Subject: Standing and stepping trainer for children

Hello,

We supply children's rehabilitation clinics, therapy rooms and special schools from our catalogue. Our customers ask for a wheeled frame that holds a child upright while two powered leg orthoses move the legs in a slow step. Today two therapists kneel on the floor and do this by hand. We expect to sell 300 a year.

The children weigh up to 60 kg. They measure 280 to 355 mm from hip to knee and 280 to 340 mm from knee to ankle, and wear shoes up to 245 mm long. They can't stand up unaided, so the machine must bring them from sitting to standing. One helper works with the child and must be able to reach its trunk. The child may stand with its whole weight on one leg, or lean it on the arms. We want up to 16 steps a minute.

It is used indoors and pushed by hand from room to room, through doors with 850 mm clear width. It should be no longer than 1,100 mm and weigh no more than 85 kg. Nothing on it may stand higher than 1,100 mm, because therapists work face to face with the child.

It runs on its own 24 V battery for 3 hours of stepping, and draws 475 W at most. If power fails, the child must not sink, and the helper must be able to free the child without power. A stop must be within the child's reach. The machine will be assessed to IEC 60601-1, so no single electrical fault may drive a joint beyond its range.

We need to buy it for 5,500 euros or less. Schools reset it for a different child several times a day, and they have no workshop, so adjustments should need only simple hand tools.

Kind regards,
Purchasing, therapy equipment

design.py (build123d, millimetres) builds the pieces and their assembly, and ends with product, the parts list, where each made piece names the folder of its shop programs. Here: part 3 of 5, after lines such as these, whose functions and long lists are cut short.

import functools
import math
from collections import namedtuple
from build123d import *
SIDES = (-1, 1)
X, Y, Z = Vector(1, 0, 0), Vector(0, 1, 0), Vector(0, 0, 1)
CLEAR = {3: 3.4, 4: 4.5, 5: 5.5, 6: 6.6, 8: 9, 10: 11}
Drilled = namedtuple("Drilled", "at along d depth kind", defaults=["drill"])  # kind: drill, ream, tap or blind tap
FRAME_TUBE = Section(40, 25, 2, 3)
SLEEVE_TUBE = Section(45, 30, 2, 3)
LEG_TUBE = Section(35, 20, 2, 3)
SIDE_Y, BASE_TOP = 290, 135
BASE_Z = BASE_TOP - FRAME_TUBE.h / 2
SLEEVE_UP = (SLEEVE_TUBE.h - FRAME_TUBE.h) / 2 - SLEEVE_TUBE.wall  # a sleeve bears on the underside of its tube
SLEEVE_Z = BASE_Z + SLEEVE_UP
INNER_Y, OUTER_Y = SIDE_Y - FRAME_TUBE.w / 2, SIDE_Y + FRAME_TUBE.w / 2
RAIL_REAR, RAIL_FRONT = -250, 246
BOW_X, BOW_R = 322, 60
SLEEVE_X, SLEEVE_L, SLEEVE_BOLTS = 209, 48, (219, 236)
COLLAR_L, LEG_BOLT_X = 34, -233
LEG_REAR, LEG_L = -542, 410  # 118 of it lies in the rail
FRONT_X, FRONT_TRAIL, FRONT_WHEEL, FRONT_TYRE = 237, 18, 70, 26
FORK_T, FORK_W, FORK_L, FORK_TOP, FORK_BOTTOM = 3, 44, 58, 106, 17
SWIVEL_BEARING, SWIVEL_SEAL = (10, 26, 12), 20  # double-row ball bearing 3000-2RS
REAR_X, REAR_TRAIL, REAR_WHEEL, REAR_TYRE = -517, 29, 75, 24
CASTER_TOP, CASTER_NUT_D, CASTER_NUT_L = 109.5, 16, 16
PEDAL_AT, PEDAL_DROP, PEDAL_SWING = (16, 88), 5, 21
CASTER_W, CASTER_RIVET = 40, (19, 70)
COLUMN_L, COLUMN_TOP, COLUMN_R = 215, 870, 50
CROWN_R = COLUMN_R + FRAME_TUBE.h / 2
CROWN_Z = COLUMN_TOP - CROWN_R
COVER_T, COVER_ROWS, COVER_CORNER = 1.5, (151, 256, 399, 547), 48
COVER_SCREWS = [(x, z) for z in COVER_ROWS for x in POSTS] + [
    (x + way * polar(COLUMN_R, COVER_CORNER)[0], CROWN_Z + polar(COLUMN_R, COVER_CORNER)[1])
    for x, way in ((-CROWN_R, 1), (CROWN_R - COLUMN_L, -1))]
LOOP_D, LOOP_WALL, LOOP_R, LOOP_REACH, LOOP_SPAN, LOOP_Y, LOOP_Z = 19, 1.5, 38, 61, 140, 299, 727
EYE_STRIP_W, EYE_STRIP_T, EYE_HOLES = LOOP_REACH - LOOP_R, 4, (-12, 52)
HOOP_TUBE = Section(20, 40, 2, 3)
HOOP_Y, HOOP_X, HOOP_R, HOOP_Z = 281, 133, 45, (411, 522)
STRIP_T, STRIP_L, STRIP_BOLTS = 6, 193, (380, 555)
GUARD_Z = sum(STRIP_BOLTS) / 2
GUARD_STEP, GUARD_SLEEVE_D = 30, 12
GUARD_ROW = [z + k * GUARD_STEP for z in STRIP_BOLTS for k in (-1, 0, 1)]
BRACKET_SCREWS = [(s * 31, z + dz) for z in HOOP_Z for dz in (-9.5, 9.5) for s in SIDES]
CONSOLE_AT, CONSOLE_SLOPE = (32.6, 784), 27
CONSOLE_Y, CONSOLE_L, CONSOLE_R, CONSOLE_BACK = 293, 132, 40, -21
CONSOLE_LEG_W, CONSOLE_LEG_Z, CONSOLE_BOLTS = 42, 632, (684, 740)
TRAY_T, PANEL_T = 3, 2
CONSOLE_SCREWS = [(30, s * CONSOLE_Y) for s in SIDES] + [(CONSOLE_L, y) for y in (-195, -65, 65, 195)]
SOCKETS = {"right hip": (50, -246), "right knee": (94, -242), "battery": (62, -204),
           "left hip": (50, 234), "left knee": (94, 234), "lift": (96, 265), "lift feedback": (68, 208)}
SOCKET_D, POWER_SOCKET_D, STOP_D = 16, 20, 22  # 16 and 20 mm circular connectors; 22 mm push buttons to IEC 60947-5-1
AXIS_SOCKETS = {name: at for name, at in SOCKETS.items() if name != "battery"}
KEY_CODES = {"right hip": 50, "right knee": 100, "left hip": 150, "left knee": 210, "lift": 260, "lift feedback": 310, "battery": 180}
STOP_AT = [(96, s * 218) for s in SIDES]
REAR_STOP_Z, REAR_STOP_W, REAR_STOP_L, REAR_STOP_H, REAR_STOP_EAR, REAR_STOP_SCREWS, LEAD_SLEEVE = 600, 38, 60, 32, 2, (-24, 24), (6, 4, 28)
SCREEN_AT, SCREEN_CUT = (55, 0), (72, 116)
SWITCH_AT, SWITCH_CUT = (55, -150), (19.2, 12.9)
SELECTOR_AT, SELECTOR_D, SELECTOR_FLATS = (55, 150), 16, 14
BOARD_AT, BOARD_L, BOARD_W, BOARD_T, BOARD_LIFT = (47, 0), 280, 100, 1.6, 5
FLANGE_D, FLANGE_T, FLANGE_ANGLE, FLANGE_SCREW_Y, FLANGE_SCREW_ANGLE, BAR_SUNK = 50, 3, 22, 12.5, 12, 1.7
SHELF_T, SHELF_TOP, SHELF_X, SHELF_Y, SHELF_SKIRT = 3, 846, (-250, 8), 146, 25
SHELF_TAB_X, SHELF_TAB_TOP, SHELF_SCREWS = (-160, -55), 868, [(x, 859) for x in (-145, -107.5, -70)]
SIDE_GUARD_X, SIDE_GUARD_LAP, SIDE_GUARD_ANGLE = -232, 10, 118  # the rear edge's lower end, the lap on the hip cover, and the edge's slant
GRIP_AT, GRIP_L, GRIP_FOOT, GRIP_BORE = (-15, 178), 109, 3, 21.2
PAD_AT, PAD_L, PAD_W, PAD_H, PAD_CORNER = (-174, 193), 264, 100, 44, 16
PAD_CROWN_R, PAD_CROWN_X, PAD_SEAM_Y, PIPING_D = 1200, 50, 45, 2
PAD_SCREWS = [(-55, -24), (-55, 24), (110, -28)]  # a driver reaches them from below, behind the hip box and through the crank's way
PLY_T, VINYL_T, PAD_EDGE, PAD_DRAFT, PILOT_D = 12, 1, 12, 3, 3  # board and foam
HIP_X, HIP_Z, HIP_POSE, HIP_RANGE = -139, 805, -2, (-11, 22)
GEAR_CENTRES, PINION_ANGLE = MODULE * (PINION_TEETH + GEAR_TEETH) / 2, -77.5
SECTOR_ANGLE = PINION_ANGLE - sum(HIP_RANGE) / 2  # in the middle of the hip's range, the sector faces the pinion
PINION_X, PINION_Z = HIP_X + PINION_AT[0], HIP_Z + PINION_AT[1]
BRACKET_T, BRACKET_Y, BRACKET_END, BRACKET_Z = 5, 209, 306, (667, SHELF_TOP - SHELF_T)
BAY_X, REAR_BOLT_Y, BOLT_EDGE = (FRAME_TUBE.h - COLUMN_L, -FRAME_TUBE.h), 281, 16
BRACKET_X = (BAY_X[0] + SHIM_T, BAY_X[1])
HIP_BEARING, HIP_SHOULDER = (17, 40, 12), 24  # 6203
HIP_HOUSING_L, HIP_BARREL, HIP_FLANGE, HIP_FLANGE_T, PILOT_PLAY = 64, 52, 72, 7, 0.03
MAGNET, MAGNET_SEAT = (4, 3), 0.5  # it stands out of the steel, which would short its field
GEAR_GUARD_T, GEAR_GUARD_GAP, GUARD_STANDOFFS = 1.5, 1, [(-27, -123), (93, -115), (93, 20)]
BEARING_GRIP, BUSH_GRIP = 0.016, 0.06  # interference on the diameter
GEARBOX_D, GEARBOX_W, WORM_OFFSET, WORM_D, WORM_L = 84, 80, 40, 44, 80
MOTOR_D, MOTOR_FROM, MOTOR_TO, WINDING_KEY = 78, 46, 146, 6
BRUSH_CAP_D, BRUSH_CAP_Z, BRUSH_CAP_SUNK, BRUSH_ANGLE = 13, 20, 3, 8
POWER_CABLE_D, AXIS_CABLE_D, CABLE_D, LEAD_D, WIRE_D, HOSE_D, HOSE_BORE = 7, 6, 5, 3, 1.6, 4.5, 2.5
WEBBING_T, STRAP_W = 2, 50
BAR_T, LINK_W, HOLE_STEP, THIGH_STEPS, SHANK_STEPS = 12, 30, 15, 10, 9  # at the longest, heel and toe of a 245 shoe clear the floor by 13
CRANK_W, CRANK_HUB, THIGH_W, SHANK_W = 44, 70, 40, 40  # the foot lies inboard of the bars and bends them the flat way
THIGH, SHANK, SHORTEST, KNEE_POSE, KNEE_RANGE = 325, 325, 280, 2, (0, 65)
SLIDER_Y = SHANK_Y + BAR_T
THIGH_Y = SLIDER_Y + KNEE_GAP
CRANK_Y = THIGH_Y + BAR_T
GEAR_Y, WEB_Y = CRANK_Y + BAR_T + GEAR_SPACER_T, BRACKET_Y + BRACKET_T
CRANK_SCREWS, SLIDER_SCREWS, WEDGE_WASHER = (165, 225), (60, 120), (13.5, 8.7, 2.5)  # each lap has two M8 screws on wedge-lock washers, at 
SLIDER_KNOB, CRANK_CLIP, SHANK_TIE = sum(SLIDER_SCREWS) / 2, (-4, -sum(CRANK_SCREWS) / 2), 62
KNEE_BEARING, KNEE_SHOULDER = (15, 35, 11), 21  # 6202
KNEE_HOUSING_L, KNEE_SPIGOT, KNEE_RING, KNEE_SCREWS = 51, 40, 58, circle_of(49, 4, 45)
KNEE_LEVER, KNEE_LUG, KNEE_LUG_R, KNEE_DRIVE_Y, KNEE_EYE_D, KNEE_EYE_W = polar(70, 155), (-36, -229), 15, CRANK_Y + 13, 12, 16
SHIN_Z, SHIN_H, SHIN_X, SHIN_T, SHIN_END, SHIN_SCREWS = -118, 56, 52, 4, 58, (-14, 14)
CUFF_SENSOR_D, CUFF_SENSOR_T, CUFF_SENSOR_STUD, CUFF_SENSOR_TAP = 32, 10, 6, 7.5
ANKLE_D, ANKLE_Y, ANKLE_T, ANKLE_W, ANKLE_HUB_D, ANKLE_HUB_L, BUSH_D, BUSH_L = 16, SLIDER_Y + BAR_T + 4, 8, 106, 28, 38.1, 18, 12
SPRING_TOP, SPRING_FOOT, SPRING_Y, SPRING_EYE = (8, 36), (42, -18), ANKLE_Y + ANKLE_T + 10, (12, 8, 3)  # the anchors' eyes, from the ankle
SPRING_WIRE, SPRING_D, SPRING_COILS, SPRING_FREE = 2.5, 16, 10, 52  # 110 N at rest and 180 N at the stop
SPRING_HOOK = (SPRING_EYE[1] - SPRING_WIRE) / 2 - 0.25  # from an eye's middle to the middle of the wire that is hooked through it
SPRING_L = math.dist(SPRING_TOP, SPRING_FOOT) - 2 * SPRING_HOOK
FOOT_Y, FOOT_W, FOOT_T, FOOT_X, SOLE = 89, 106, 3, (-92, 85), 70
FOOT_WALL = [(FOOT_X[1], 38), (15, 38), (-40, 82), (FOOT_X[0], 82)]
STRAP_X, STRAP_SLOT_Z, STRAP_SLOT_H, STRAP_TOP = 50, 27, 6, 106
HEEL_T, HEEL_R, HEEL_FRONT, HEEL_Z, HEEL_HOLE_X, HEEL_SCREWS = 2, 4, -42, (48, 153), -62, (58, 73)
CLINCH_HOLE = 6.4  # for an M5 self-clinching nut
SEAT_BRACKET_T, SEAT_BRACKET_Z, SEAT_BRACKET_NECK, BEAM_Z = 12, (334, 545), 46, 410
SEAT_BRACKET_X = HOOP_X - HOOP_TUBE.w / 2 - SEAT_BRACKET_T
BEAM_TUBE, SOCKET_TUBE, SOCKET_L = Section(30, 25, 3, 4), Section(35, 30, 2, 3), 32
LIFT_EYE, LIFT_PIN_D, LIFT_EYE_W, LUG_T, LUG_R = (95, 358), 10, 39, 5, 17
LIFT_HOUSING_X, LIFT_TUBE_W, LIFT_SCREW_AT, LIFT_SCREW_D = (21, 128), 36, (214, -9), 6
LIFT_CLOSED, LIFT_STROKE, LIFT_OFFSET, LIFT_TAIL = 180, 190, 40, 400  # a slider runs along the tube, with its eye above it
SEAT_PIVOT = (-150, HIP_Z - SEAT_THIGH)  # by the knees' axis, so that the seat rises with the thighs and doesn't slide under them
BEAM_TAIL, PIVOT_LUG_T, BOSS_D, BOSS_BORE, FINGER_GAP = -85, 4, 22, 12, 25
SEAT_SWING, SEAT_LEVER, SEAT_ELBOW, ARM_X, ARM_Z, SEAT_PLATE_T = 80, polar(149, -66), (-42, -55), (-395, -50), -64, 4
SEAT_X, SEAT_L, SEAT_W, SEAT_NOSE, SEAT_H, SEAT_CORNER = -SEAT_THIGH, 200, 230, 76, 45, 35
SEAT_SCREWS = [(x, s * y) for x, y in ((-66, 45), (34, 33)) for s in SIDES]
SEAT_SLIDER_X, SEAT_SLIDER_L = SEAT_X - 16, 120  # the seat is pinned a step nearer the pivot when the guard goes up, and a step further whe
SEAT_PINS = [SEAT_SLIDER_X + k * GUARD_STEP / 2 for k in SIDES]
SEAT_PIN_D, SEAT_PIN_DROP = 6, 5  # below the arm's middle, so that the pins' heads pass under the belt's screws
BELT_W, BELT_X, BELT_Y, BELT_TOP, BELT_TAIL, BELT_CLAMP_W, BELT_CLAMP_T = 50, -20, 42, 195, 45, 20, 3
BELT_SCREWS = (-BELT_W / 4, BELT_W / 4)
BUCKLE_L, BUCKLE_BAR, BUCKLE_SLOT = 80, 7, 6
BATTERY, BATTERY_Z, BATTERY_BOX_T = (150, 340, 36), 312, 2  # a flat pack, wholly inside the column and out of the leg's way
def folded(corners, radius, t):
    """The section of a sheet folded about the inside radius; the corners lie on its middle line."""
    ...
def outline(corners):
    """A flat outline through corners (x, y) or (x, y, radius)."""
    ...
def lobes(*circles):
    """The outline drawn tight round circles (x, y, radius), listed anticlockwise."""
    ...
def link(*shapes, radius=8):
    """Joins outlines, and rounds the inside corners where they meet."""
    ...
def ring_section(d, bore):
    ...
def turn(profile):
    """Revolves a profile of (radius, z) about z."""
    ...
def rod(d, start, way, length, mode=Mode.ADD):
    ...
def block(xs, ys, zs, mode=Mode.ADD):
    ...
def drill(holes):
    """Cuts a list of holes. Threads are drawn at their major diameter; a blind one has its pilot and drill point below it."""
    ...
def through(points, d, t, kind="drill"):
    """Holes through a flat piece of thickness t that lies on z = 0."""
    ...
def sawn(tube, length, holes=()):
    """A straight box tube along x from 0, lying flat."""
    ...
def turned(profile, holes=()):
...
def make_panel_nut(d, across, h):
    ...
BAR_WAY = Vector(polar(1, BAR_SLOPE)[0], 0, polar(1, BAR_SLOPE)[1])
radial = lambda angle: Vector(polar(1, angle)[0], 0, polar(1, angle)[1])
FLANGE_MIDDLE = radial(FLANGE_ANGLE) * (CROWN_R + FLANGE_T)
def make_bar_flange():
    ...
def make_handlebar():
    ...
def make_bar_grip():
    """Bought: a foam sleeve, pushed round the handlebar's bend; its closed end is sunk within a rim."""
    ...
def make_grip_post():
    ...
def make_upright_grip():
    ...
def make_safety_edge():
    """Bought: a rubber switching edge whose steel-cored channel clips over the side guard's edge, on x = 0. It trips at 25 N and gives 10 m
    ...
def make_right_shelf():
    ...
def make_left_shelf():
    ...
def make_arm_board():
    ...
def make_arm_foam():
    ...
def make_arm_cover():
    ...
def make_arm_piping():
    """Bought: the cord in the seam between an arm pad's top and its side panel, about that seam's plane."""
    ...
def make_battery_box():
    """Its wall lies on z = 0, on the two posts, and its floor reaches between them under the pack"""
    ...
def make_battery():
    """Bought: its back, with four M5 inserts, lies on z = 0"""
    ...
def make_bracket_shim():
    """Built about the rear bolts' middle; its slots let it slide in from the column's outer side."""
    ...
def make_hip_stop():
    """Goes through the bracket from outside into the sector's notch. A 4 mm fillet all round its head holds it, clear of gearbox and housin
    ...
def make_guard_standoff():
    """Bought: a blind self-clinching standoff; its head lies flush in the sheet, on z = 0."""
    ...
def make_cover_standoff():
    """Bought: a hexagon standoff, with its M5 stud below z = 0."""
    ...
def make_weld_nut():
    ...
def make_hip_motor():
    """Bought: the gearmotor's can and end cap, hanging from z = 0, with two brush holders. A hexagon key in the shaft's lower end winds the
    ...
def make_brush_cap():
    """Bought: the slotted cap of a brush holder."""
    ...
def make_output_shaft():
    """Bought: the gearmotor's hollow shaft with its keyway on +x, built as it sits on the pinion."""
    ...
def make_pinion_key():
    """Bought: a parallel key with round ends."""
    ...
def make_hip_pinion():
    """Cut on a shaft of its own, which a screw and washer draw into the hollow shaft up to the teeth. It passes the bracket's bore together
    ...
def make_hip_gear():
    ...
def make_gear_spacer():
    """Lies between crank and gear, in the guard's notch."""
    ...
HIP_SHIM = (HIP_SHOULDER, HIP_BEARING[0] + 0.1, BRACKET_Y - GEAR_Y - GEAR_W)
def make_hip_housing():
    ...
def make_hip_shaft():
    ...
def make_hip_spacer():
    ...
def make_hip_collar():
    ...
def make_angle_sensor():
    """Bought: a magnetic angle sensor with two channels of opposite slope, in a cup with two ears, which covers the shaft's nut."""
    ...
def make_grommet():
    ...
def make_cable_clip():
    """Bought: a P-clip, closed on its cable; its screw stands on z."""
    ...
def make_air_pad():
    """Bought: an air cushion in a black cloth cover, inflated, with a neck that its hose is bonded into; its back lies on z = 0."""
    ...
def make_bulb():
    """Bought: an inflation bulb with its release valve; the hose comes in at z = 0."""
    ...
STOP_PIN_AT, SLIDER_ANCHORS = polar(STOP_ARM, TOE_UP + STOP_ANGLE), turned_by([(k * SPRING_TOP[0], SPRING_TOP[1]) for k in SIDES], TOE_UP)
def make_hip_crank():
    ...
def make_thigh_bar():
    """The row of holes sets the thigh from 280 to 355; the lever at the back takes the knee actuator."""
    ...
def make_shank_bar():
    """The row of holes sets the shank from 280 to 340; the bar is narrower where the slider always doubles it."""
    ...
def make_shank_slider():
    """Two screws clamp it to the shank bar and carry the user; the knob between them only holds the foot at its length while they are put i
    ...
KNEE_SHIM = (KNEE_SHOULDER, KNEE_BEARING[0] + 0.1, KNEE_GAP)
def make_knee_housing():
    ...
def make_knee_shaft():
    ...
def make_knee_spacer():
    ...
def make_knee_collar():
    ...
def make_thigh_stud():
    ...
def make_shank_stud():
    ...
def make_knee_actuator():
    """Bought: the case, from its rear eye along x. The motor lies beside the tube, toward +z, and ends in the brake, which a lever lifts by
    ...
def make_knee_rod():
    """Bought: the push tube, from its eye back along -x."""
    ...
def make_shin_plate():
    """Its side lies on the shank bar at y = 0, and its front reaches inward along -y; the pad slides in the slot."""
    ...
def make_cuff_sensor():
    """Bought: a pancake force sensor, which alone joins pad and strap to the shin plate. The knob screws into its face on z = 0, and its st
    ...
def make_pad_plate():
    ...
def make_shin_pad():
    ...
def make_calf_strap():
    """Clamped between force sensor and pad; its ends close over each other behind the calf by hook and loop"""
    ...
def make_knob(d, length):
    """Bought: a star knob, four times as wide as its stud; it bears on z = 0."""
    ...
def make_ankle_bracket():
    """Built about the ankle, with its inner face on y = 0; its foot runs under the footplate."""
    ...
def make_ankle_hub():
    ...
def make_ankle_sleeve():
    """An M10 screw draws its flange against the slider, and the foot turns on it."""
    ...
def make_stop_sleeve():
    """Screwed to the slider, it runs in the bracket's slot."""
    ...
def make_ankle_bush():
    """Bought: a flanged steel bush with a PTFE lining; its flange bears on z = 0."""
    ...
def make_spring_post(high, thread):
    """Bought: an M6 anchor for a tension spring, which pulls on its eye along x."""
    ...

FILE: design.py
def make_ankle_spring():
    return make_ring(SPRING_D, SPRING_D - 2 * SPRING_WIRE, SPRING_L)


# Footplate, heel cup and strap are built from the plate's underside, below the ankle.
def make_footplate():
    t, half, high = FOOT_T, (FOOT_W - FOOT_T) / 2, FOOT_WALL[-1][1]
    with BuildPart() as plate:
        extrude(Plane.YZ * folded([(-half, high), (-half, t / 2), (half, t / 2), (half, high)], t, t), 100, both=True)
        wall = [(FOOT_X[0], -1), (FOOT_X[1], -1), *[(*p, r) for p, r in zip(FOOT_WALL, (5, 40, 15, 5))]]
        extrude(Plane.XZ * outline(wall), FOOT_W, both=True, mode=Mode.INTERSECT)
        with BuildSketch(Plane.XZ):
            with Locations((STRAP_X, STRAP_SLOT_Z)):
                RectangleRounded(STRAP_W + 4, STRAP_SLOT_H, 1.5)
            with Locations(*[(HEEL_HOLE_X, z) for z in HEEL_SCREWS]):
                Circle(CLEAR[5] / 2)
        extrude(amount=FOOT_W, both=True, mode=Mode.SUBTRACT)
    return plate.part


HEEL_HALF = FOOT_W / 2 - FOOT_T


def make_heel_cup():
    t, half, back, (low, high) = HEEL_T, HEEL_HALF - HEEL_T / 2, FOOT_X[0] + HEEL_T / 2, HEEL_Z
    with BuildPart() as cup:
        extrude(Plane.XY.offset(low) * folded([(HEEL_FRONT, -half), (back, -half), (back, half), (HEEL_FRONT, half)], HEEL_R, t), high - low, dir=Z)
        extrude(Plane.XZ * outline([(back - t, low), (HEEL_FRONT, low, 6), (HEEL_FRONT, high, 14), (back - t, high)]), FOOT_W, both=True, mode=Mode.INTERSECT)
        for z, d in ((100, 18), (127, 8), *((z, CLINCH_HOLE) for z in HEEL_SCREWS)):
            rod(d, (HEEL_HOLE_X, -FOOT_W, z), Y, 2 * FOOT_W, Mode.SUBTRACT)
    return cup.part


def make_clinch_nut():
    return turned([(2.5, -0.9), (CLINCH_HOLE / 2, -0.9), (CLINCH_HOLE / 2, 0), (4.35, 0), (4.35, 2), (2.5, 2)])


def make_foot_strap():
    """Arches over the instep; each end goes out through its slot and is pulled back on itself, where hook and loop hold it."""
    t, wall, under = WEBBING_T, (FOOT_W - FOOT_T) / 2, STRAP_SLOT_Z + STRAP_SLOT_H / 2 - 1.7
    outer, inner, over = wall + 1.5 * t, wall - 1.5 * t, t + 0.5
    knee, crest = Vector(inner, 70), Vector(22, STRAP_TOP)
    tail = Vector(inner + over, knee.Y + over * math.tan(math.radians(Y.get_angle(crest - knee)) / 2))
    half = [tuple(tail + (crest - knee) * 0.65)[:2], (tail.X, tail.Y), (tail.X, 48), (outer, 41), (outer, under), (inner, under), (knee.X, knee.Y), (crest.X, crest.Y)]
    radii = [30 + over, t, t, t, t, 30, 30]
    with BuildPart() as strap:
        corners = half + [(-y, z) for y, z in reversed(half)]
        extrude(Plane.YZ * folded(corners, radii + radii[::-1], t), STRAP_W / 2, both=True)
    return strap.part


# ---------------------------------------------------------------- seat lift
SEAT_BRACKET_HOLES = through([(y, z - BEAM_Z) for y, z in BRACKET_SCREWS], 6, SEAT_BRACKET_T, "tap")
BEAM_L = SEAT_BRACKET_X - BEAM_TAIL
PIVOT_HOLES = through([(0, 0)], BOSS_D + 0.1, PIVOT_LUG_T)
BELT_ANCHORS = [(BELT_X + dx, s * BELT_Y) for s in SIDES for dx in BELT_SCREWS]
SEAT_PLATE_HOLES = through(BELT_ANCHORS, 5, SEAT_PLATE_T, "tap")
LUG_HOLES = through([(0, 0)], LIFT_PIN_D + 0.1, LUG_T)
CHEEK_HOLES = through([(0, 0), SEAT_LEVER], LIFT_PIN_D + 0.1, LUG_T)
LUG_Y = FRAME_TUBE.w / 2
SEAT_ARM_HOLES = cross_bolts(FRAME_TUBE, [x - ARM_X[0] for x in SEAT_PINS], -SEAT_PIN_DROP, SEAT_PIN_D + 0.1)
SEAT_SLIDER_HOLES = cross_bolts(SLEEVE_TUBE, [SEAT_SLIDER_L / 2 + k * GUARD_STEP / 2 for k in (-3, -1, 1, 3)], SLEEVE_UP - SEAT_PIN_DROP, SEAT_PIN_D + 0.1)
SEAT_BOSS = [(BOSS_D / 2 - 0.5, 0), (BOSS_D / 2, 0.5), (BOSS_D / 2, LIFT_EYE_W - 0.5), (BOSS_D / 2 - 0.5, LIFT_EYE_W),
             (BOSS_BORE / 2 + 0.3, LIFT_EYE_W), (BOSS_BORE / 2, LIFT_EYE_W - 0.3), (BOSS_BORE / 2, 0.3), (BOSS_BORE / 2 + 0.3, 0)]
SEAT_BOSS_HOLES = through([(0, 0)], BOSS_BORE, LIFT_EYE_W, "ream")
LIFT_PIN_GRIP = 2 * (LUG_Y + LUG_T) + 0.8
LIFT_PIN = [(0, -3), (7.5, -3), (8, -2.5), (8, 0), (4.98, 0), (4.98, LIFT_PIN_GRIP), (4, LIFT_PIN_GRIP), (4, LIFT_PIN_GRIP + 1.05),
            (4.98, LIFT_PIN_GRIP + 1.05), (4.98, LIFT_PIN_GRIP + 3), (4.2, LIFT_PIN_GRIP + 3.8), (0, LIFT_PIN_GRIP + 3.8)]


def make_seat_bracket():
    """Lies behind the guard's post, with an ear behind each hoop; built about the beam."""
    low, high, (lower, upper) = SEAT_BRACKET_Z[0] - BEAM_Z, SEAT_BRACKET_Z[1] - BEAM_Z, (z - BEAM_Z for z in HOOP_Z)
    ear, neck, foot, h = 41, SEAT_BRACKET_NECK / 2, LUG_Y + LUG_T + 5, HOOP_TUBE.h / 2
    half = [(foot, low, 4), (foot, lower - h, 3), (ear, lower - h, 4), (ear, lower + h, 4), (neck, lower + h, 12),
            (neck, upper - h, 12), (ear, upper - h, 4), (ear, upper + h, 4), (12, upper + h), (9, high)]
    return flat(outline(half + [(-p[0], *p[1:]) for p in reversed(half)]), SEAT_BRACKET_T, SEAT_BRACKET_HOLES)


def make_seat_beam():
    return sawn(BEAM_TUBE, BEAM_L)


def make_pivot_lug():
    """Built about the pivot; it slants up from the beam's side, and its round top lies level with the cheek's"""
    x, z = BEAM_TAIL - SEAT_PIVOT[0], BEAM_Z - SEAT_PIVOT[1]
    return flat(lobes((0, 0, LUG_R), (x + 11, z, 8), (x + 50, z, 8)), PIVOT_LUG_T, PIVOT_HOLES)


def make_beam_socket():
    return sawn(SOCKET_TUBE, SOCKET_L)


def make_lift_lug():
    reach = SEAT_BRACKET_X - LIFT_EYE[0]
    return flat(outline([(reach, -LUG_R), (reach, LUG_R), (-LUG_R, LUG_R, LUG_R - 1), (-LUG_R, -LUG_R, LUG_R - 1)]), LUG_T, LUG_HOLES)


def make_seat_boss():
    """Reamed 12 H7 for its bushes once it is welded between the lugs"""
    return turned(SEAT_BOSS)


def make_lift_pin():
    return turned(LIFT_PIN)


def make_seat_cheek():
    """Built about the pivot, with the seat lowered. It is cranked, to keep a finger's gap from lug and beam all the way"""
    elbow = (*SEAT_ELBOW, 20)
    return flat(link(lobes((0, 0, LUG_R), (ARM_X[1] - 65, ARM_Z, 8), elbow), lobes(elbow, (*SEAT_LEVER, 14)), radius=FINGER_GAP / 2), LUG_T, CHEEK_HOLES)


def make_seat_arm():
    return sawn(FRAME_TUBE, ARM_X[1] - ARM_X[0], SEAT_ARM_HOLES)


def make_seat_slider():
    """Welded under the seat plate, it rests on the arm; any two neighbouring holes take the pins"""
    return sawn(SLEEVE_TUBE, SEAT_SLIDER_L, SEAT_SLIDER_HOLES)


def make_seat_pin():
    """Bought: a ball lock pin. Its head bears on z = 0, and its balls lock behind the slider's far wall until the button is pressed"""
    r, far = SEAT_PIN_D / 2, -SLEEVE_TUBE.w
    return turned([(0, far - 6), (r - 1, far - 6), (r, far - 5), (r, far - 2.6), (r + 0.5, far - 1.8), (r + 0.5, far - 1), (r, far - 0.2), (r, 0),
                   (9, 0), (9, 14, 2), (4, 14), (4, 19, 1), (0, 19)])


def make_seat_plate():
    with BuildPart() as plate:
        half = [(48, 38, 10), (10, 58, 12), (-80, 58, 12)]
        extrude(outline(half + [(x, -y, r) for x, y, r in reversed(half)]), SEAT_PLATE_T)
        with Locations(*SEAT_SCREWS):
            Hole(CLEAR[4] / 2)
        drill(SEAT_PLATE_HOLES)
    return plate.part


# The belt is built across the seat: x to the side, y up from the seat board's underside.
BELT_UNDER, BELT_SIDE = -SEAT_PLATE_T - WEBBING_T, SEAT_W / 2 + WEBBING_T
BELT_FOLD = BUCKLE_L / 2 - BUCKLE_BAR - 1.5 * WEBBING_T
BELT_PATH = [*[(x, BELT_UNDER + WEBBING_T / 2) for x in (BELT_Y - 15, BELT_SIDE)], (BELT_SIDE, BELT_TOP),
             *[(BELT_FOLD + x, BELT_TOP + k * WEBBING_T) for x, k in ((0, 0), (0, 3), (12, 3), (19, 1.25), (BELT_TAIL, 1.25))]]


def make_belt_half():
    """Runs from under the seat to the buckle before the pelvis, which it holds against the seat from sitting to standing; its tail is pulled to tighten it"""
    with BuildPart() as belt:
        extrude(folded(BELT_PATH, [12, 60, *[WEBBING_T] * 4], WEBBING_T), BELT_W / 2, both=True)
        drill([Drilled((BELT_Y, BELT_UNDER, z), Y, CLEAR[5], WEBBING_T) for z in BELT_SCREWS])
    return belt.part


def make_belt_clamp():
    with BuildPart() as clamp:
        with BuildSketch():
            RectangleRounded(BELT_W, BELT_CLAMP_W, 4)
        extrude(amount=BELT_CLAMP_T)
        with Locations(*[(x, 0) for x in BELT_SCREWS]):
            Hole(CLEAR[5] / 2)
    return clamp.part


def make_buckle():
    """Bought: a side-release buckle, closed, with a ladder lock at each end in which the belt jams"""
    slot = BUCKLE_L / 2 - BUCKLE_BAR - BUCKLE_SLOT / 2
    with BuildPart() as buckle:
        with BuildSketch():
            RectangleRounded(BUCKLE_L, BELT_W + 10, 4)
            with Locations((-slot, 0), (slot, 0)):
                Rectangle(BUCKLE_SLOT, BELT_W + 2, mode=Mode.SUBTRACT)
        extrude(amount=WEBBING_T, both=True)
        with BuildSketch():
            RectangleRounded(2 * slot - 12, BELT_W + 8, 8)
        extrude(amount=4.5, both=True)
    return buckle.part


def make_lift_housing():
    """Bought: the gear housing, from its rear eye along x, with the motor hanging toward +y."""
    with BuildPart() as housing:
        extrude(Plane.YZ.offset(LIFT_HOUSING_X[0]) * outline([(-28, -28, 10), (28, -28, 10), (28, 28, 10), (-28, 28, 10)]), LIFT_HOUSING_X[1] - LIFT_HOUSING_X[0], dir=X)
        fillet(housing.faces().sort_by(Axis.X)[-1].edges(), 6)
        extrude(lobes((0, 0, 12), (20, 0, 12)), LIFT_EYE_W / 2, both=True)
        revolve(Pos(48, 0) * outline([(0, 20), (30, 20), (30, 108, 6), (0, 108)]), Axis((48, 0, 0), Y))
        rod(LIFT_PIN_D + 0.1, (0, 0, -25), Z, 50, Mode.SUBTRACT)
        rod(25.2, (60, 0, 0), X, 70, Mode.SUBTRACT)
    return housing.part


def lift_section(more=0):
    top, under, half = -21 - more, 17 + more, LIFT_TUBE_W / 2 + more
    return outline([(top, -half, 8 + more), (under, -half, 14 + more), (under, half, 14 + more), (top, half, 8 + more)])


def make_lift_tube():
    """Bought: the actuator's aluminium guide tube, slotted underneath for the slider."""
    start = LIFT_HOUSING_X[1]
    with BuildPart() as tube:
        extrude(Plane.YZ.offset(start) * lift_section(), LIFT_TAIL - start, dir=X)
        rod(25.2, (start, 0, 0), X, LIFT_TAIL - start - 5, Mode.SUBTRACT)
        block((start + 25, LIFT_TAIL - 5), (0, 20), (-1.8, 1.8), Mode.SUBTRACT)
        for s in SIDES:
            rod(LIFT_SCREW_D, (*LIFT_SCREW_AT, s * LIFT_TUBE_W / 2), Z * -s, 2, Mode.SUBTRACT)
    return tube.part


def make_lift_tube_screw():
    """Bought: a flush screw in the guide tube's side; only its head is drawn"""
    with BuildPart() as screw:
        rod(LIFT_SCREW_D, (0, 0, 0), -Z, 2)
        hexagon_socket(2, 0, 1.2)
    return screw.part


def make_lift_rod():
    """Bought: the slider round the guide tube, with its nut inside it, about its eye."""
    on_tube = Plane(origin=(0, LIFT_OFFSET, 0), x_dir=Y, z_dir=X)
    with BuildPart() as slider:
        extrude(on_tube * lift_section(3), 22, both=True)
        extrude(lobes((0, 0, 13), (0, LIFT_OFFSET - 15, 21)), LIFT_EYE_W / 2, both=True)
        extrude(on_tube * lift_section(0.1), 22, both=True, mode=Mode.SUBTRACT)
        rod(25, (-22, LIFT_OFFSET, 0), X, 44)
        block((-22, 22), (LIFT_OFFSET, LIFT_OFFSET + 18), (-1.5, 1.5))
        rod(LIFT_PIN_D + 0.1, (0, 0, -25), Z, 50, Mode.SUBTRACT)
    return slider.part


def make_lift_knob():
    """Bought: the knob on the guide tube's tail. Pulled, it frees the screw from the worm; turned, it lowers the seat by hand"""
    with BuildPart() as knob:
        with BuildSketch(Plane.XY.offset(6)):
            Circle(20)
            with PolarLocations(23, 6):
                Circle(6, mode=Mode.SUBTRACT)
        extrude(amount=12)
        rod(16, (0, 0, 0), Z, 6)
    return knob.part


# ---------------------------------------------------------------- standard parts
BUTTON_HEAD = {3: (5.7, 1.65, 2), 4: (7.6, 2.2, 2.5), 5: (9.5, 2.75, 3), 6: (10.5, 3.3, 4), 8: (14, 4.4, 5), 10: (17.5, 5.5, 6)}
CAP_HEAD = {3: (5.5, 2.5), 4: (7, 3), 5: (8.5, 4), 6: (10, 5)}
LOCK_NUT = {3: (5.5, 2.4, 4), 6: (10, 5.2, 7), 8: (13, 6.8, 9.2), 12: (18, 10.8, 14.4)}
WASHER = {5: (10, 5.3, 1), 8: (23, 8.4, 4), 10: (20, 10.5, 2)}
E_CLIP = {8: (16, 1), 9: (18.5, 1.1)}


def hexagon_socket(across, top, depth):
    with BuildSketch(Plane.XY.offset(top)) as socket:
        RegularPolygon(across / 2, 6, major_radius=False)
    extrude(socket.sketch, -depth, mode=Mode.SUBTRACT)


def shank_of(d, length):
    return [(0, -length), (d / 2 - 0.5, -length), (d / 2, 0.5 - length), (d / 2, 0)]


@functools.cache
def button_screw(d, length):
    head, high, key = BUTTON_HEAD[d]
    with BuildPart() as screw:
        turn([*shank_of(d, length), (head / 2, 0), (head / 2, 0.15 * high), (0.45 * head, 0.4 * high), (0.34 * head, 0.78 * high), (0.21 * head, high), (0, high)])
        hexagon_socket(key, high, 0.6 * high)
    return screw.part


@functools.cache
def cap_screw(d, length):
    head, key = CAP_HEAD[d]
    with BuildPart() as screw:
        turn([*shank_of(d, length), (head / 2, 0), (head / 2, 0.9 * d), (0.45 * head, d), (0, d)])
        hexagon_socket(key, d, 0.55 * d)
    return screw.part


@functools.cache
def tapping_screw(d, length):
    return turned([(0, -length), (0.1 * d, -length), (d / 2, 0.8 * d - length), (d / 2, 0), (0.95 * d, 0), (0.95 * d, 0.48 * d), (0.64 * d, 0.83 * d), (0, 0.83 * d)])


@functools.cache
def dowel(d, length):
    return turned([(0, 0), (0.4 * d, 0), (d / 2, 0.1 * d), (d / 2, length - 0.1 * d), (0.4 * d, length), (0, length)])


@functools.cache
def hexagon_bolt(d, length):
    with BuildPart() as bolt:
        turn([*shank_of(d, length), (0, 0)])
        with BuildSketch():
            RegularPolygon(0.8 * d, 6, major_radius=False)
        extrude(amount=0.7 * d)
    return bolt.part


@functools.cache
def lock_nut(d):
    across, high, over = LOCK_NUT[d]
    with BuildPart() as nut:
        add(make_panel_nut(d, across, high))
        turn([(d / 2, high), (0.47 * across, high), (0.4 * across, over), (d / 2, over)])
    return nut.part


@functools.cache
def dome_nut():
    with BuildPart() as nut:
        add(make_panel_nut(6, 10, 4.8))
        turn([(3, 4.8), (4.75, 4.8), (4.75, 12, 4.7), (0, 12), (0, 8), (3, 8)])
    return nut.part


@functools.cache
def washer(d):
    return make_ring(*WASHER[d])


@functools.cache
def e_clip(groove):
    d, t = E_CLIP[groove]
    with BuildPart() as clip:
        extrude(ring_section(d, groove), t)
        block((0, d), (-0.42 * groove, 0.42 * groove), (0, t), Mode.SUBTRACT)
    return clip.part


def bearing_rings(bearing, seal=None):
    bore, d, w = bearing
    split_d = seal or bore + 0.32 * (d - bore)
    return make_ring(split_d, bore, w), make_ring(d, split_d + 0.5, w)


# ---------------------------------------------------------------- places
def facing(at, z, x=None):
    return Location(Plane(origin=at, z_dir=z, x_dir=x))


def outward(s, x, y, z, x_dir=X):
    """On side s, with the piece's z pointing away from the centre plane."""
    return facing((x, s * y, z), Y * s, x_dir)


def inward(s, x, y, z, x_dir=X):
    return facing((x, s * y, z), Y * -s, x_dir)


def beside(s, y, t, x=0, z=0):
    """A flat piece that stands on side s from y to y + t."""
    return facing((x, s * (y + t / 2) + t / 2, z), -Y, X)


def point(place, *xyz):
    return (place * Pos(*xyz)).position


HIP, PINION = Vector(HIP_X, 0, HIP_Z), Vector(PINION_X, 0, PINION_Z)
THIGH_PLACE = Pos(HIP) * Rot(0, -HIP_POSE, 0)
KNEE_PLACE = THIGH_PLACE * Pos(0, 0, -THIGH)
SHANK_PLACE = KNEE_PLACE * Rot(0, KNEE_POSE, 0)
SLIDER_PLACE = SHANK_PLACE * Pos(0, 0, -SHANK)
KNEE, ANKLE = KNEE_PLACE.position, SLIDER_PLACE.position
KNEE_EYE, KNEE_ROD_EYE = point(KNEE_PLACE, KNEE_LEVER[0], 0, KNEE_LEVER[1]), point(SHANK_PLACE, KNEE_LUG[0], 0, KNEE_LUG[1])
KNEE_PUSH = (KNEE_ROD_EYE - KNEE_EYE).normalized()
SEAT_PLACE = Pos(SEAT_PIVOT[0], 0, SEAT_PIVOT[1]) * Rot(0, SEAT_SWING, 0)
SEAT_TOP = SEAT_PLACE * Pos(SEAT_X, 0, ARM_Z + FRAME_TUBE.h / 2 + SLEEVE_TUBE.wall + SEAT_PLATE_T)

LIFT_AT, LIFT_ROD_EYE = Vector(LIFT_EYE[0], 0, LIFT_EYE[1]), point(SEAT_PLACE, SEAT_LEVER[0], 0, SEAT_LEVER[1])
LIFT_SPAN = LIFT_ROD_EYE - LIFT_AT
LIFT_PUSH = LIFT_SPAN.normalized().rotate(Axis.Y, -math.degrees(math.asin(LIFT_OFFSET / LIFT_SPAN.length)))
LIFT_PLACE = facing(LIFT_AT, -Y, LIFT_PUSH)
LIFT_PINS = (LIFT_AT, SEAT_PLACE.position, LIFT_ROD_EYE)
CONSOLE = Pos(CONSOLE_AT[0], 0, CONSOLE_AT[1]) * Rot(0, -CONSOLE_SLOPE, 0)
CONSOLE_UP, PANEL_Z, TRAY_Z = radial(CONSOLE_SLOPE + 90), HOOP_TUBE.h / 2 + PANEL_T, -HOOP_TUBE.h / 2 - TRAY_T
BOARD_Z = BOARD_LIFT - HOOP_TUBE.h / 2
BOARD_PLACE = CONSOLE * Pos(*BOARD_AT, BOARD_Z) * Rot(0, 0, 90)
UNDER, TO_PINION = Rot(180, 0, 0), radial(PINION_ANGLE)
MOTOR_Y, HIP_END_Y, KNEE_END_Y = WEB_Y + GEARBOX_W / 2, BRACKET_Y + HIP_HOUSING_L, THIGH_Y + KNEE_HOUSING_L
FRONT_AXLE, REAR_AXLE = (FRONT_X - FRONT_TRAIL, FRONT_WHEEL / 2), (REAR_X + REAR_TRAIL, REAR_WHEEL / 2)
CROWN = Vector(-CROWN_R, 0, CROWN_Z)
BAR_ROOT = CROWN + FLANGE_MIDDLE - BAR_WAY * BAR_SUNK
TIES = [facing((36, HOOP_Y, HOOP_Z[0]), X, Y), facing((HOOP_X, 222, HOOP_Z[0]), -Y, X), facing((HOOP_X, 90, HOOP_Z[0]), -Y, X)]
foot_place = lambda s: Pos(ANKLE + Vector(0, s * FOOT_Y, -SOLE - FOOT_T))
on_crown = lambda s, angle, y: facing(CROWN + Y * (s * SIDE_Y + y) + radial(angle) * CROWN_R, radial(angle))
pad_place = lambda s: Pos(PAD_AT[0], s * PAD_AT[1], SHELF_TOP)
bar_place = lambda s: facing(BAR_ROOT + Y * (s * SIDE_Y), BAR_WAY.cross(Y * -s), BAR_WAY)
shin_place = lambda s: SHANK_PLACE * Pos(SHIN_X, s * FOOT_Y, SHIN_Z)
cuff_place = lambda s: shin_place(s) * Pos(-CUFF_SENSOR_T, 0, 0)
knee_drive = lambda s, eye: facing(eye + Y * (s * KNEE_DRIVE_Y), Y * s, KNEE_PUSH)
hip_bolts = lambda s: [facing((x, s * y, z), way, Y) for x, y, way in ((0, CONSOLE_Y, -X), (-COLUMN_L, REAR_BOLT_Y, X)) for z in CONSOLE_BOLTS]
weld_nuts = lambda s: [facing((x, s * y, z), way, Y) * Pos(0, 0, BRACKET_T) for x, y, way in ((BRACKET_X[1], CONSOLE_Y, -X), (BRACKET_X[0], REAR_BOLT_Y, X)) for z in CONSOLE_BOLTS]
on_sector = lambda s, y, t: THIGH_PLACE * beside(s, y, t) * Rot(0, 0, SECTOR_ANGLE)
ankle_stop = lambda s: SLIDER_PLACE * outward(s, STOP_PIN_AT[0], SLIDER_Y + BAR_T, STOP_PIN_AT[1])
spring_way = lambda k: Vector(k * (SPRING_FOOT[0] - SPRING_TOP[0]), 0, SPRING_FOOT[1] - SPRING_TOP[1]).normalized()
spring_anchor = lambda s, k, eye, y: outward(s, ANKLE.X + k * eye[0], y, ANKLE.Z + eye[1], spring_way(k))
spring_hook = lambda s, k: spring_anchor(s, k, SPRING_TOP, SPRING_Y).position + spring_way(k) * SPRING_HOOK
hip_end = lambda s, y: outward(s, HIP_X, y, HIP_Z, TO_PINION)
pinion_place = lambda s: outward(s, PINION_X, GEAR_Y, PINION_Z, -TO_PINION)
motor_place = lambda s: Pos(PINION + Vector(WORM_OFFSET, s * MOTOR_Y, -MOTOR_FROM)) * Rot(0, 0, -BRUSH_ANGLE * s)
on_web = lambda s, at: outward(s, HIP_X + at[0], WEB_Y, HIP_Z + at[1], -X)
cable_clips = lambda s: [on_web(s, GUARD_STANDOFFS[0]), THIGH_PLACE * outward(s, CRANK_CLIP[0], CRANK_Y + BAR_T, CRANK_CLIP[1], -X)]
thigh_screws = lambda s: [THIGH_PLACE * outward(s, 0, CRANK_Y + BAR_T, -v) for v in CRANK_SCREWS]
on_slider = lambda s, v: SLIDER_PLACE * outward(s, 0, SLIDER_Y + BAR_T, v)
edge_place = lambda s: facing((SIDE_GUARD_X, s * (SHELF_Y + SHELF_T / 2), BRACKET_Z[0]), radial(SIDE_GUARD_ANGLE), radial(SIDE_GUARD_ANGLE + 90))
under_tray = lambda name: CONSOLE * Pos(*SOCKETS[name], TRAY_Z) * UNDER
battery_place = facing((-COLUMN_L / 2, -INNER_Y, BATTERY_Z), Y, -X)
rear_stop_place = lambda s: facing((-COLUMN_L, s * SIDE_Y, REAR_STOP_Z), -X, Y)
clip_y = lambda stud, start: start + stud.collar + stud.length


if __name__ == "__main__":
    side_rail, front_sleeve, rear_collar, rear_leg, leg_plug = make_side_rail(), make_front_sleeve(), make_rear_collar(), make_rear_leg(), make_tube_plug(LEG_TUBE, 12)
    kingpin, front_fork, front_wheel, caster_nut = make_kingpin(), make_front_fork(), make_front_wheel(), make_caster_nut()
    swivel_cup, (swivel_inner, swivel_outer), axle_bush = make_swivel_cup(), bearing_rings(SWIVEL_BEARING, SWIVEL_SEAL), make_ring(12, 8.2, FORK_W - 2 * FORK_T)
    caster_stem, caster_body, caster_axle, caster_wheel, brake_pedal = make_caster_stem(), make_caster_body(), make_caster_axle(), make_caster_wheel(), make_brake_pedal()
    caster_rivet, clinch_nut, arm_plug = make_caster_rivet(), make_clinch_nut(), make_tube_plug(FRAME_TUBE, 12)
    hip_bolt_sleeve, guard_bolt_sleeve, hoop_sleeve = make_hip_bolt_sleeve(), make_guard_bolt_sleeve(), make_hoop_sleeve()
    rail_sleeve, leg_sleeve, hip_collar, knee_collar = make_rail_sleeve(), make_leg_sleeve(), make_hip_collar(), make_knee_collar()
    hip_stop, gear_spacer, weld_nut, hip_shim = make_hip_stop(), make_gear_spacer(), make_weld_nut(), make_ring(*HIP_SHIM)
    bracket_shim, guard_standoff, cover_standoff = make_bracket_shim(), make_guard_standoff(), make_cover_standoff()
    belt_half, belt_clamp, arm_piping, pivot_lug, lift_tube_screw = make_belt_half(), make_belt_clamp(), make_arm_piping(), make_pivot_lug(), make_lift_tube_screw()
    brace, column_cover, loop_handle, harness_strip = make_brace(), make_column_cover(), make_loop_handle(), make_harness_strip()
    guard_hoop, guard_strip, console_leg = make_guard_hoop(), make_guard_strip(), make_console_leg()
    cable_tie, shank_tie, cable_clip = make_cable_tie(HOOP_TUBE.w, HOOP_TUBE.h, HOOP_TUBE.r, CABLE_D), make_cable_tie(SHANK_W, BAR_T, 0.1, LEAD_D), make_cable_clip()
    power_plug, socket_nut, stop_button, stop_nut = make_power_plug(), make_panel_nut(SOCKET_D, 19, 3), make_stop_button(), make_panel_nut(STOP_D, 26, 5)
    safety_edge, cuff_sensor, brush_cap, pinion_key, wedge_washer = make_safety_edge(), make_cuff_sensor(), make_brush_cap(), make_pinion_key(), make_ring(*WEDGE_WASHER)
    board_spacer, bar_flange, handlebar, bar_grip = make_ring(7, 3.2, BOARD_LIFT), make_bar_flange(), make_handlebar(), make_bar_grip()
    grip_post, upright_grip, arm_board, arm_foam, arm_cover = make_grip_post(), make_upright_grip(), make_arm_board(), make_arm_foam(), make_arm_cover()
    hip_motor, output_shaft, hip_pinion, hip_gear, hip_crank = make_hip_motor(), make_output_shaft(), make_hip_pinion(), make_hip_gear(), make_hip_crank()
    hip_housing, hip_shaft, hip_spacer, angle_sensor = make_hip_housing(), make_hip_shaft(), make_hip_spacer(), make_angle_sensor()
    (hip_inner, hip_outer), (knee_inner, knee_outer) = bearing_rings(HIP_BEARING), bearing_rings(KNEE_BEARING)
    magnet, grommet, air_pad, bulb = turned([(0, 0), (MAGNET[0] / 2, 0), (MAGNET[0] / 2, MAGNET[1]), (0, MAGNET[1])]), make_grommet(), make_air_pad(), make_bulb()
    thigh_bar, shank_bar, shank_slider, knee_housing, knee_shaft = make_thigh_bar(), make_shank_bar(), make_shank_slider(), make_knee_housing(), make_knee_shaft()
    knee_spacer, knee_shim, thigh_stud, shank_stud = make_knee_spacer(), make_ring(*KNEE_SHIM), make_thigh_stud(), make_shank_stud()
    knee_actuator, knee_rod, shin_plate, pad_plate, shin_pad = make_knee_actuator(), make_knee_rod(), make_shin_plate(), make_pad_plate(), make_shin_pad()
    calf_strap, length_knob, pad_knob, ankle_sleeve, stop_sleeve = make_calf_strap(), make_knob(8, 20), make_knob(6, 10), make_ankle_sleeve(), make_stop_sleeve()
    ankle_bracket, ankle_hub, ankle_bush, ankle_spring = make_ankle_bracket(), make_ankle_hub(), make_ankle_bush(), make_ankle_spring()
    spring_post, slider_post = make_spring_post(SPRING_Y - ANKLE_Y - ANKLE_T, 6), make_spring_post(SPRING_Y - SLIDER_Y - BAR_T, 9)
    footplate, heel_cup, foot_strap = make_footplate(), make_heel_cup(), make_foot_strap()
    lift_lug, lift_pin, seat_cheek, seat_bush = make_lift_lug(), make_lift_pin(), make_seat_cheek(), make_ring(BOSS_BORE + BUSH_GRIP, LIFT_PIN_D + 0.02, 15)
    seat_pin, rear_stop_housing, lead_sleeve = make_seat_pin(), make_rear_stop_housing(), make_ring(*LEAD_SLEEVE)

    assembly = Compound(children=[
        Pos(BOW_X, 0, BASE_Z) * make_front_bow(),  # Front bow-1
        *[Pos(SLEEVE_X, s * SIDE_Y, SLEEVE_Z) * front_sleeve for s in SIDES],  # Front sleeve
        *[Pos(RAIL_REAR, s * SIDE_Y, BASE_Z) * side_rail for s in SIDES],  # Side rail
        *[outward(s, x, INNER_Y, BASE_Z) * rail_sleeve for s in SIDES for x in SLEEVE_BOLTS],  # Rail sleeve
        *[outward(s, x, SIDE_Y + SLEEVE_TUBE.w / 2, BASE_Z) * button_screw(6, 50) for s in SIDES for x in SLEEVE_BOLTS],  # Sleeve bolt
        *[inward(s, x, SIDE_Y - SLEEVE_TUBE.w / 2, BASE_Z) * dome_nut() for s in SIDES for x in SLEEVE_BOLTS],  # Sleeve nut
        *[Pos(RAIL_REAR, s * SIDE_Y, SLEEVE_Z) * rear_collar for s in SIDES],  # Rear collar
        *[Pos(LEG_REAR, s * SIDE_Y, BASE_Z) * rear_leg for s in SIDES],  # Rear leg
        *[Pos(LEG_BOLT_X, s * SIDE_Y, BASE_Z - LEG_TUBE.h / 2) * leg_sleeve for s in SIDES],  # Leg sleeve
        *[facing((LEG_REAR, s * SIDE_Y, BASE_Z), -X, Y) * leg_plug for s in SIDES],  # Leg plug
        *[Pos(LEG_BOLT_X, s * SIDE_Y, SLEEVE_Z + SLEEVE_TUBE.h / 2) * button_screw(6, 40) for s in SIDES],  # Leg bolt
        *[Pos(LEG_BOLT_X, s * SIDE_Y, SLEEVE_Z - SLEEVE_TUBE.h / 2) * UNDER * lock_nut(6) for s in SIDES],  # Leg nut
        *[Pos(FRONT_X, s * SIDE_Y, SLEEVE_UNDER) * UNDER * kingpin for s in SIDES],  # Kingpin
        *[Pos(FRONT_X, s * SIDE_Y, SWIVEL_Z) * swivel_inner for s in SIDES],  # Swivel inner ring
        *[Pos(FRONT_X, s * SIDE_Y, SWIVEL_Z) * swivel_outer for s in SIDES],  # Swivel outer ring
        *[Pos(FRONT_X, s * SIDE_Y, FORK_TOP) * front_fork for s in SIDES],  # Front fork
        *[Pos(FRONT_X, s * SIDE_Y, SWIVEL_Z) * swivel_cup for s in SIDES],  # Swivel cup
        *[Pos(FRONT_X, s * SIDE_Y, SWIVEL_Z) * UNDER * button_screw(10, 25) for s in SIDES],  # Kingpin screw
        *[outward(s, FRONT_AXLE[0], SIDE_Y, FRONT_AXLE[1]) * front_wheel for s in SIDES],  # Front wheel
        *[outward(s, FRONT_AXLE[0], SIDE_Y - FORK_W / 2 + FORK_T, FRONT_AXLE[1]) * axle_bush for s in SIDES],  # Axle bush
        *[outward(s, FRONT_AXLE[0], SIDE_Y + FORK_W / 2, FRONT_AXLE[1]) * button_screw(8, 55) for s in SIDES],  # Axle bolt
        *[inward(s, FRONT_AXLE[0], SIDE_Y - FORK_W / 2, FRONT_AXLE[1]) * lock_nut(8) for s in SIDES],  # Axle nut
        *[Pos(REAR_X, s * SIDE_Y, CASTER_TOP) * caster_nut for s in SIDES],  # Caster nut
        *[Pos(REAR_X, s * SIDE_Y, 0) * caster_stem for s in SIDES],  # Caster stem
        *[Pos(REAR_X, s * SIDE_Y, 0) * caster_body for s in SIDES],  # Caster body
        *[outward(s, REAR_AXLE[0], SIDE_Y, REAR_AXLE[1]) * caster_axle for s in SIDES],  # Caster axle
        *[Pos(0, s * SIDE_Y, 0) * outward(k, REAR_X + CASTER_RIVET[0], CASTER_W / 2, CASTER_RIVET[1]) * caster_rivet for s in SIDES for k in SIDES],  # Caster rivet
        *[outward(s, REAR_AXLE[0], SIDE_Y, REAR_AXLE[1]) * caster_wheel for s in SIDES],  # Caster wheel
        *[Pos(REAR_X + PEDAL_AT[0], s * SIDE_Y, PEDAL_AT[1]) * brake_pedal for s in SIDES],  # Brake pedal
        beside(-1, SIDE_Y, 0, z=BASE_TOP) * make_right_column(),  # Right column-1
        beside(1, SIDE_Y, 0, z=BASE_TOP) * make_left_column(),  # Left column-1
        *[beside(s, SIDE_Y, 0, z=BASE_TOP) * brace for s in SIDES],  # Brace
        *[beside(s, OUTER_Y, COVER_T, z=BASE_TOP) * column_cover for s in SIDES],  # Column cover
        *[outward(s, x, OUTER_Y, z) * rivet_nut(4) for s in SIDES for x, z in COVER_SCREWS],  # Cover rivet nut
        *[outward(s, x, OUTER_Y + COVER_T, z) * button_screw(4, 12) for s in SIDES for x, z in COVER_SCREWS],  # Cover screw
        *[beside(s, LOOP_Y, 0, -COLUMN_L, LOOP_Z) * loop_handle for s in SIDES],  # Loop handle
        *[beside(s, LOOP_Y - EYE_STRIP_T / 2, EYE_STRIP_T, -COLUMN_L, LOOP_Z) * harness_strip for s in SIDES],  # Harness strip
        *[rear_stop_place(s) * Pos(0, dy, 0) * rivet_nut(4) for s in SIDES for dy in REAR_STOP_SCREWS],  # Rear stop rivet nut
        *[rear_stop_place(s) * UNDER * lead_sleeve for s in SIDES],  # Lead sleeve
        *[rear_stop_place(s) * rear_stop_housing for s in SIDES],  # Rear stop housing
        *[rear_stop_place(s) * Pos(0, 0, REAR_STOP_H) * stop_button for s in SIDES],  # Rear stop
        *[rear_stop_place(s) * Pos(0, dy, REAR_STOP_EAR) * button_screw(4, 12) for s in SIDES for dy in REAR_STOP_SCREWS],  # Rear stop screw
        *[Pos(HOOP_X, 0, z) * guard_hoop for z in HOOP_Z],  # Guard hoop
        facing((HOOP_X, 0, HOOP_Z[0] + HOOP_TUBE.h / 2), Y, Z) * make_guard_post(),  # Guard post-1
        *[facing((0, s * HOOP_Y, GUARD_Z), X, Y) * guard_strip for s in SIDES],  # Guard strip
        *[facing((0, s * HOOP_Y, z), -X) * guard_bolt_sleeve for s in SIDES for z in GUARD_ROW],  # Guard bolt sleeve
        *[facing((STRIP_T, s * HOOP_Y, z), X) * button_screw(6, 20) for s in SIDES for z in STRIP_BOLTS],  # Guard bolt
        *[place * cable_tie for place in TIES],  # Cable tie
        CONSOLE * make_console_hoop(),  # Console hoop-1
        *[CONSOLE * facing((*at, k * HOOP_TUBE.h / 2), Z * k) * rivet_nut(4) for k in SIDES for at in CONSOLE_SCREWS],  # Console rivet nut
        *[beside(s, CONSOLE_Y - HOOP_TUBE.w / 2, HOOP_TUBE.w, z=CONSOLE_LEG_Z) * console_leg for s in SIDES],  # Console leg
        *[facing((CONSOLE_LEG_W, s * CONSOLE_Y, z), X) * button_screw(8, 80) for s in SIDES for z in CONSOLE_BOLTS],  # Console bolt
        CONSOLE * Pos(0, 0, TRAY_Z) * make_tray(),  # Tray-1
        CONSOLE * Pos(0, 0, PANEL_Z - PANEL_T) * make_console_panel(),  # Console panel-1
        *[CONSOLE * Pos(*at, TRAY_Z) * UNDER * button_screw(4, 12) for at in CONSOLE_SCREWS],  # Tray screw
        *[CONSOLE * Pos(*at, PANEL_Z) * button_screw(4, 12) for at in CONSOLE_SCREWS],  # Panel screw
        BOARD_PLACE * make_controller(),  # Controller-1
        *[CONSOLE * Pos(*at, BOARD_Z - BOARD_LIFT) * board_spacer for at in BOARD_SCREWS],  # Board spacer
        *[CONSOLE * Pos(*at, TRAY_Z) * UNDER * button_screw(3, 16) for at in BOARD_SCREWS],  # Board screw
        *[CONSOLE * Pos(*at, BOARD_Z + BOARD_T) * lock_nut(3) for at in BOARD_SCREWS],  # Board nut
        CONSOLE * Pos(*SCREEN_AT, PANEL_Z) * make_screen(),  # Touch screen-1
        CONSOLE * Pos(*SWITCH_AT, PANEL_Z) * make_rocker_switch(),  # Main switch-1
        CONSOLE * Pos(*SELECTOR_AT, PANEL_Z) * make_weight_selector(),  # Weight selector-1
        CONSOLE * Pos(*SELECTOR_AT, PANEL_Z - PANEL_T) * UNDER * make_panel_nut(SELECTOR_D, 19, 3),  # Selector nut-1
        *[CONSOLE * Pos(*at, PANEL_Z) * stop_button for at in STOP_AT],  # Stop button
        *[CONSOLE * Pos(*at, PANEL_Z - PANEL_T) * UNDER * stop_nut for at in STOP_AT],  # Stop button nut
        under_tray("right hip") * make_socket(SOCKET_D, KEY_CODES["right hip"]),  # Right hip socket-1
        under_tray("right knee") * make_socket(SOCKET_D, KEY_CODES["right knee"]),  # Right knee socket-1
        under_tray("left hip") * make_socket(SOCKET_D, KEY_CODES["left hip"]),  # Left hip socket-1
        under_tray("left knee") * make_socket(SOCKET_D, KEY_CODES["left knee"]),  # Left knee socket-1
        under_tray("lift") * make_socket(SOCKET_D, KEY_CODES["lift"]),  # Lift socket-1
        under_tray("lift feedback") * make_socket(SOCKET_D, KEY_CODES["lift feedback"]),  # Lift feedback socket-1
        *[CONSOLE * Pos(*at, TRAY_Z + TRAY_T) * socket_nut for at in AXIS_SOCKETS.values()],  # Socket nut
        under_tray("right hip") * make_plug(KEY_CODES["right hip"]),  # Right hip plug-1
        under_tray("right knee") * make_plug(KEY_CODES["right knee"]),  # Right knee plug-1
        under_tray("left hip") * make_plug(KEY_CODES["left hip"]),  # Left hip plug-1
        under_tray("left knee") * make_plug(KEY_CODES["left knee"]),  # Left knee plug-1
        under_tray("lift") * make_plug(KEY_CODES["lift"]),  # Lift plug-1
        under_tray("lift feedback") * make_plug(KEY_CODES["lift feedback"]),  # Lift feedback plug-1
        under_tray("battery") * make_socket(POWER_SOCKET_D, KEY_CODES["battery"]),  # Battery socket-1
        CONSOLE * Pos(*SOCKETS["battery"], TRAY_Z + TRAY_T) * make_panel_nut(POWER_SOCKET_D, 23, 3),  # Battery socket nut-1
        under_tray("battery") * power_plug,  # Battery plug-1
        *[Pos(CROWN + Y * (s * SIDE_Y)) * bar_flange for s in SIDES],  # Bar flange
        *[on_crown(s, a, y) * rivet_nut(5) for s in SIDES for a, y in FLANGE_SCREWS],  # Flange rivet nut
        *[on_crown(s, a, y) * Pos(0, 0, FLANGE_T) * button_screw(5, 16) for s in SIDES for a, y in FLANGE_SCREWS],  # Flange screw
        *[bar_place(s) * handlebar for s in SIDES],  # Handlebar
        *[bar_place(s) * bar_grip for s in SIDES],  # Bar grip
        Pos(0, -INNER_Y, SHELF_TOP) * make_right_shelf(),  # Right shelf-1
        Pos(0, INNER_Y, SHELF_TOP) * make_left_shelf(),  # Left shelf-1
        *[edge_place(s) * safety_edge for s in SIDES],  # Safety edge
        *[inward(s, x, INNER_Y, z) * rivet_nut(5) for s in SIDES for x, z in SHELF_SCREWS],  # Shelf rivet nut
        *[inward(s, x, INNER_Y - SHELF_T, z) * hexagon_bolt(5, 16) for s in SIDES for x, z in SHELF_SCREWS],  # Shelf screw
        *[Pos(GRIP_AT[0], s * GRIP_AT[1], SHELF_TOP) * grip_post for s in SIDES],  # Grip post
        *[Pos(GRIP_AT[0], s * GRIP_AT[1], SHELF_TOP) * upright_grip for s in SIDES],  # Upright grip
        *[pad_place(s) * Pos(0, 0, PLY_T / 2) * facing((0, 0, -s * PLY_T / 2), Z * s, X) * arm_board for s in SIDES],  # Arm board
        *[pad_place(s) * arm_foam for s in SIDES],  # Arm foam
        *[pad_place(s) * arm_cover for s in SIDES],  # Arm cover
        *[pad_place(s) * Pos(0, k * PAD_SEAM_Y, 0) * arm_piping for s in SIDES for k in SIDES],  # Arm piping
        *[pad_place(s) * Pos(x, s * y, -SHELF_T) * UNDER * tapping_screw(4.2, 13) for s in SIDES for x, y in PAD_SCREWS],  # Pad screw
        battery_place * make_battery_box(),  # Battery box-1
        battery_place * make_battery(),  # Battery-1
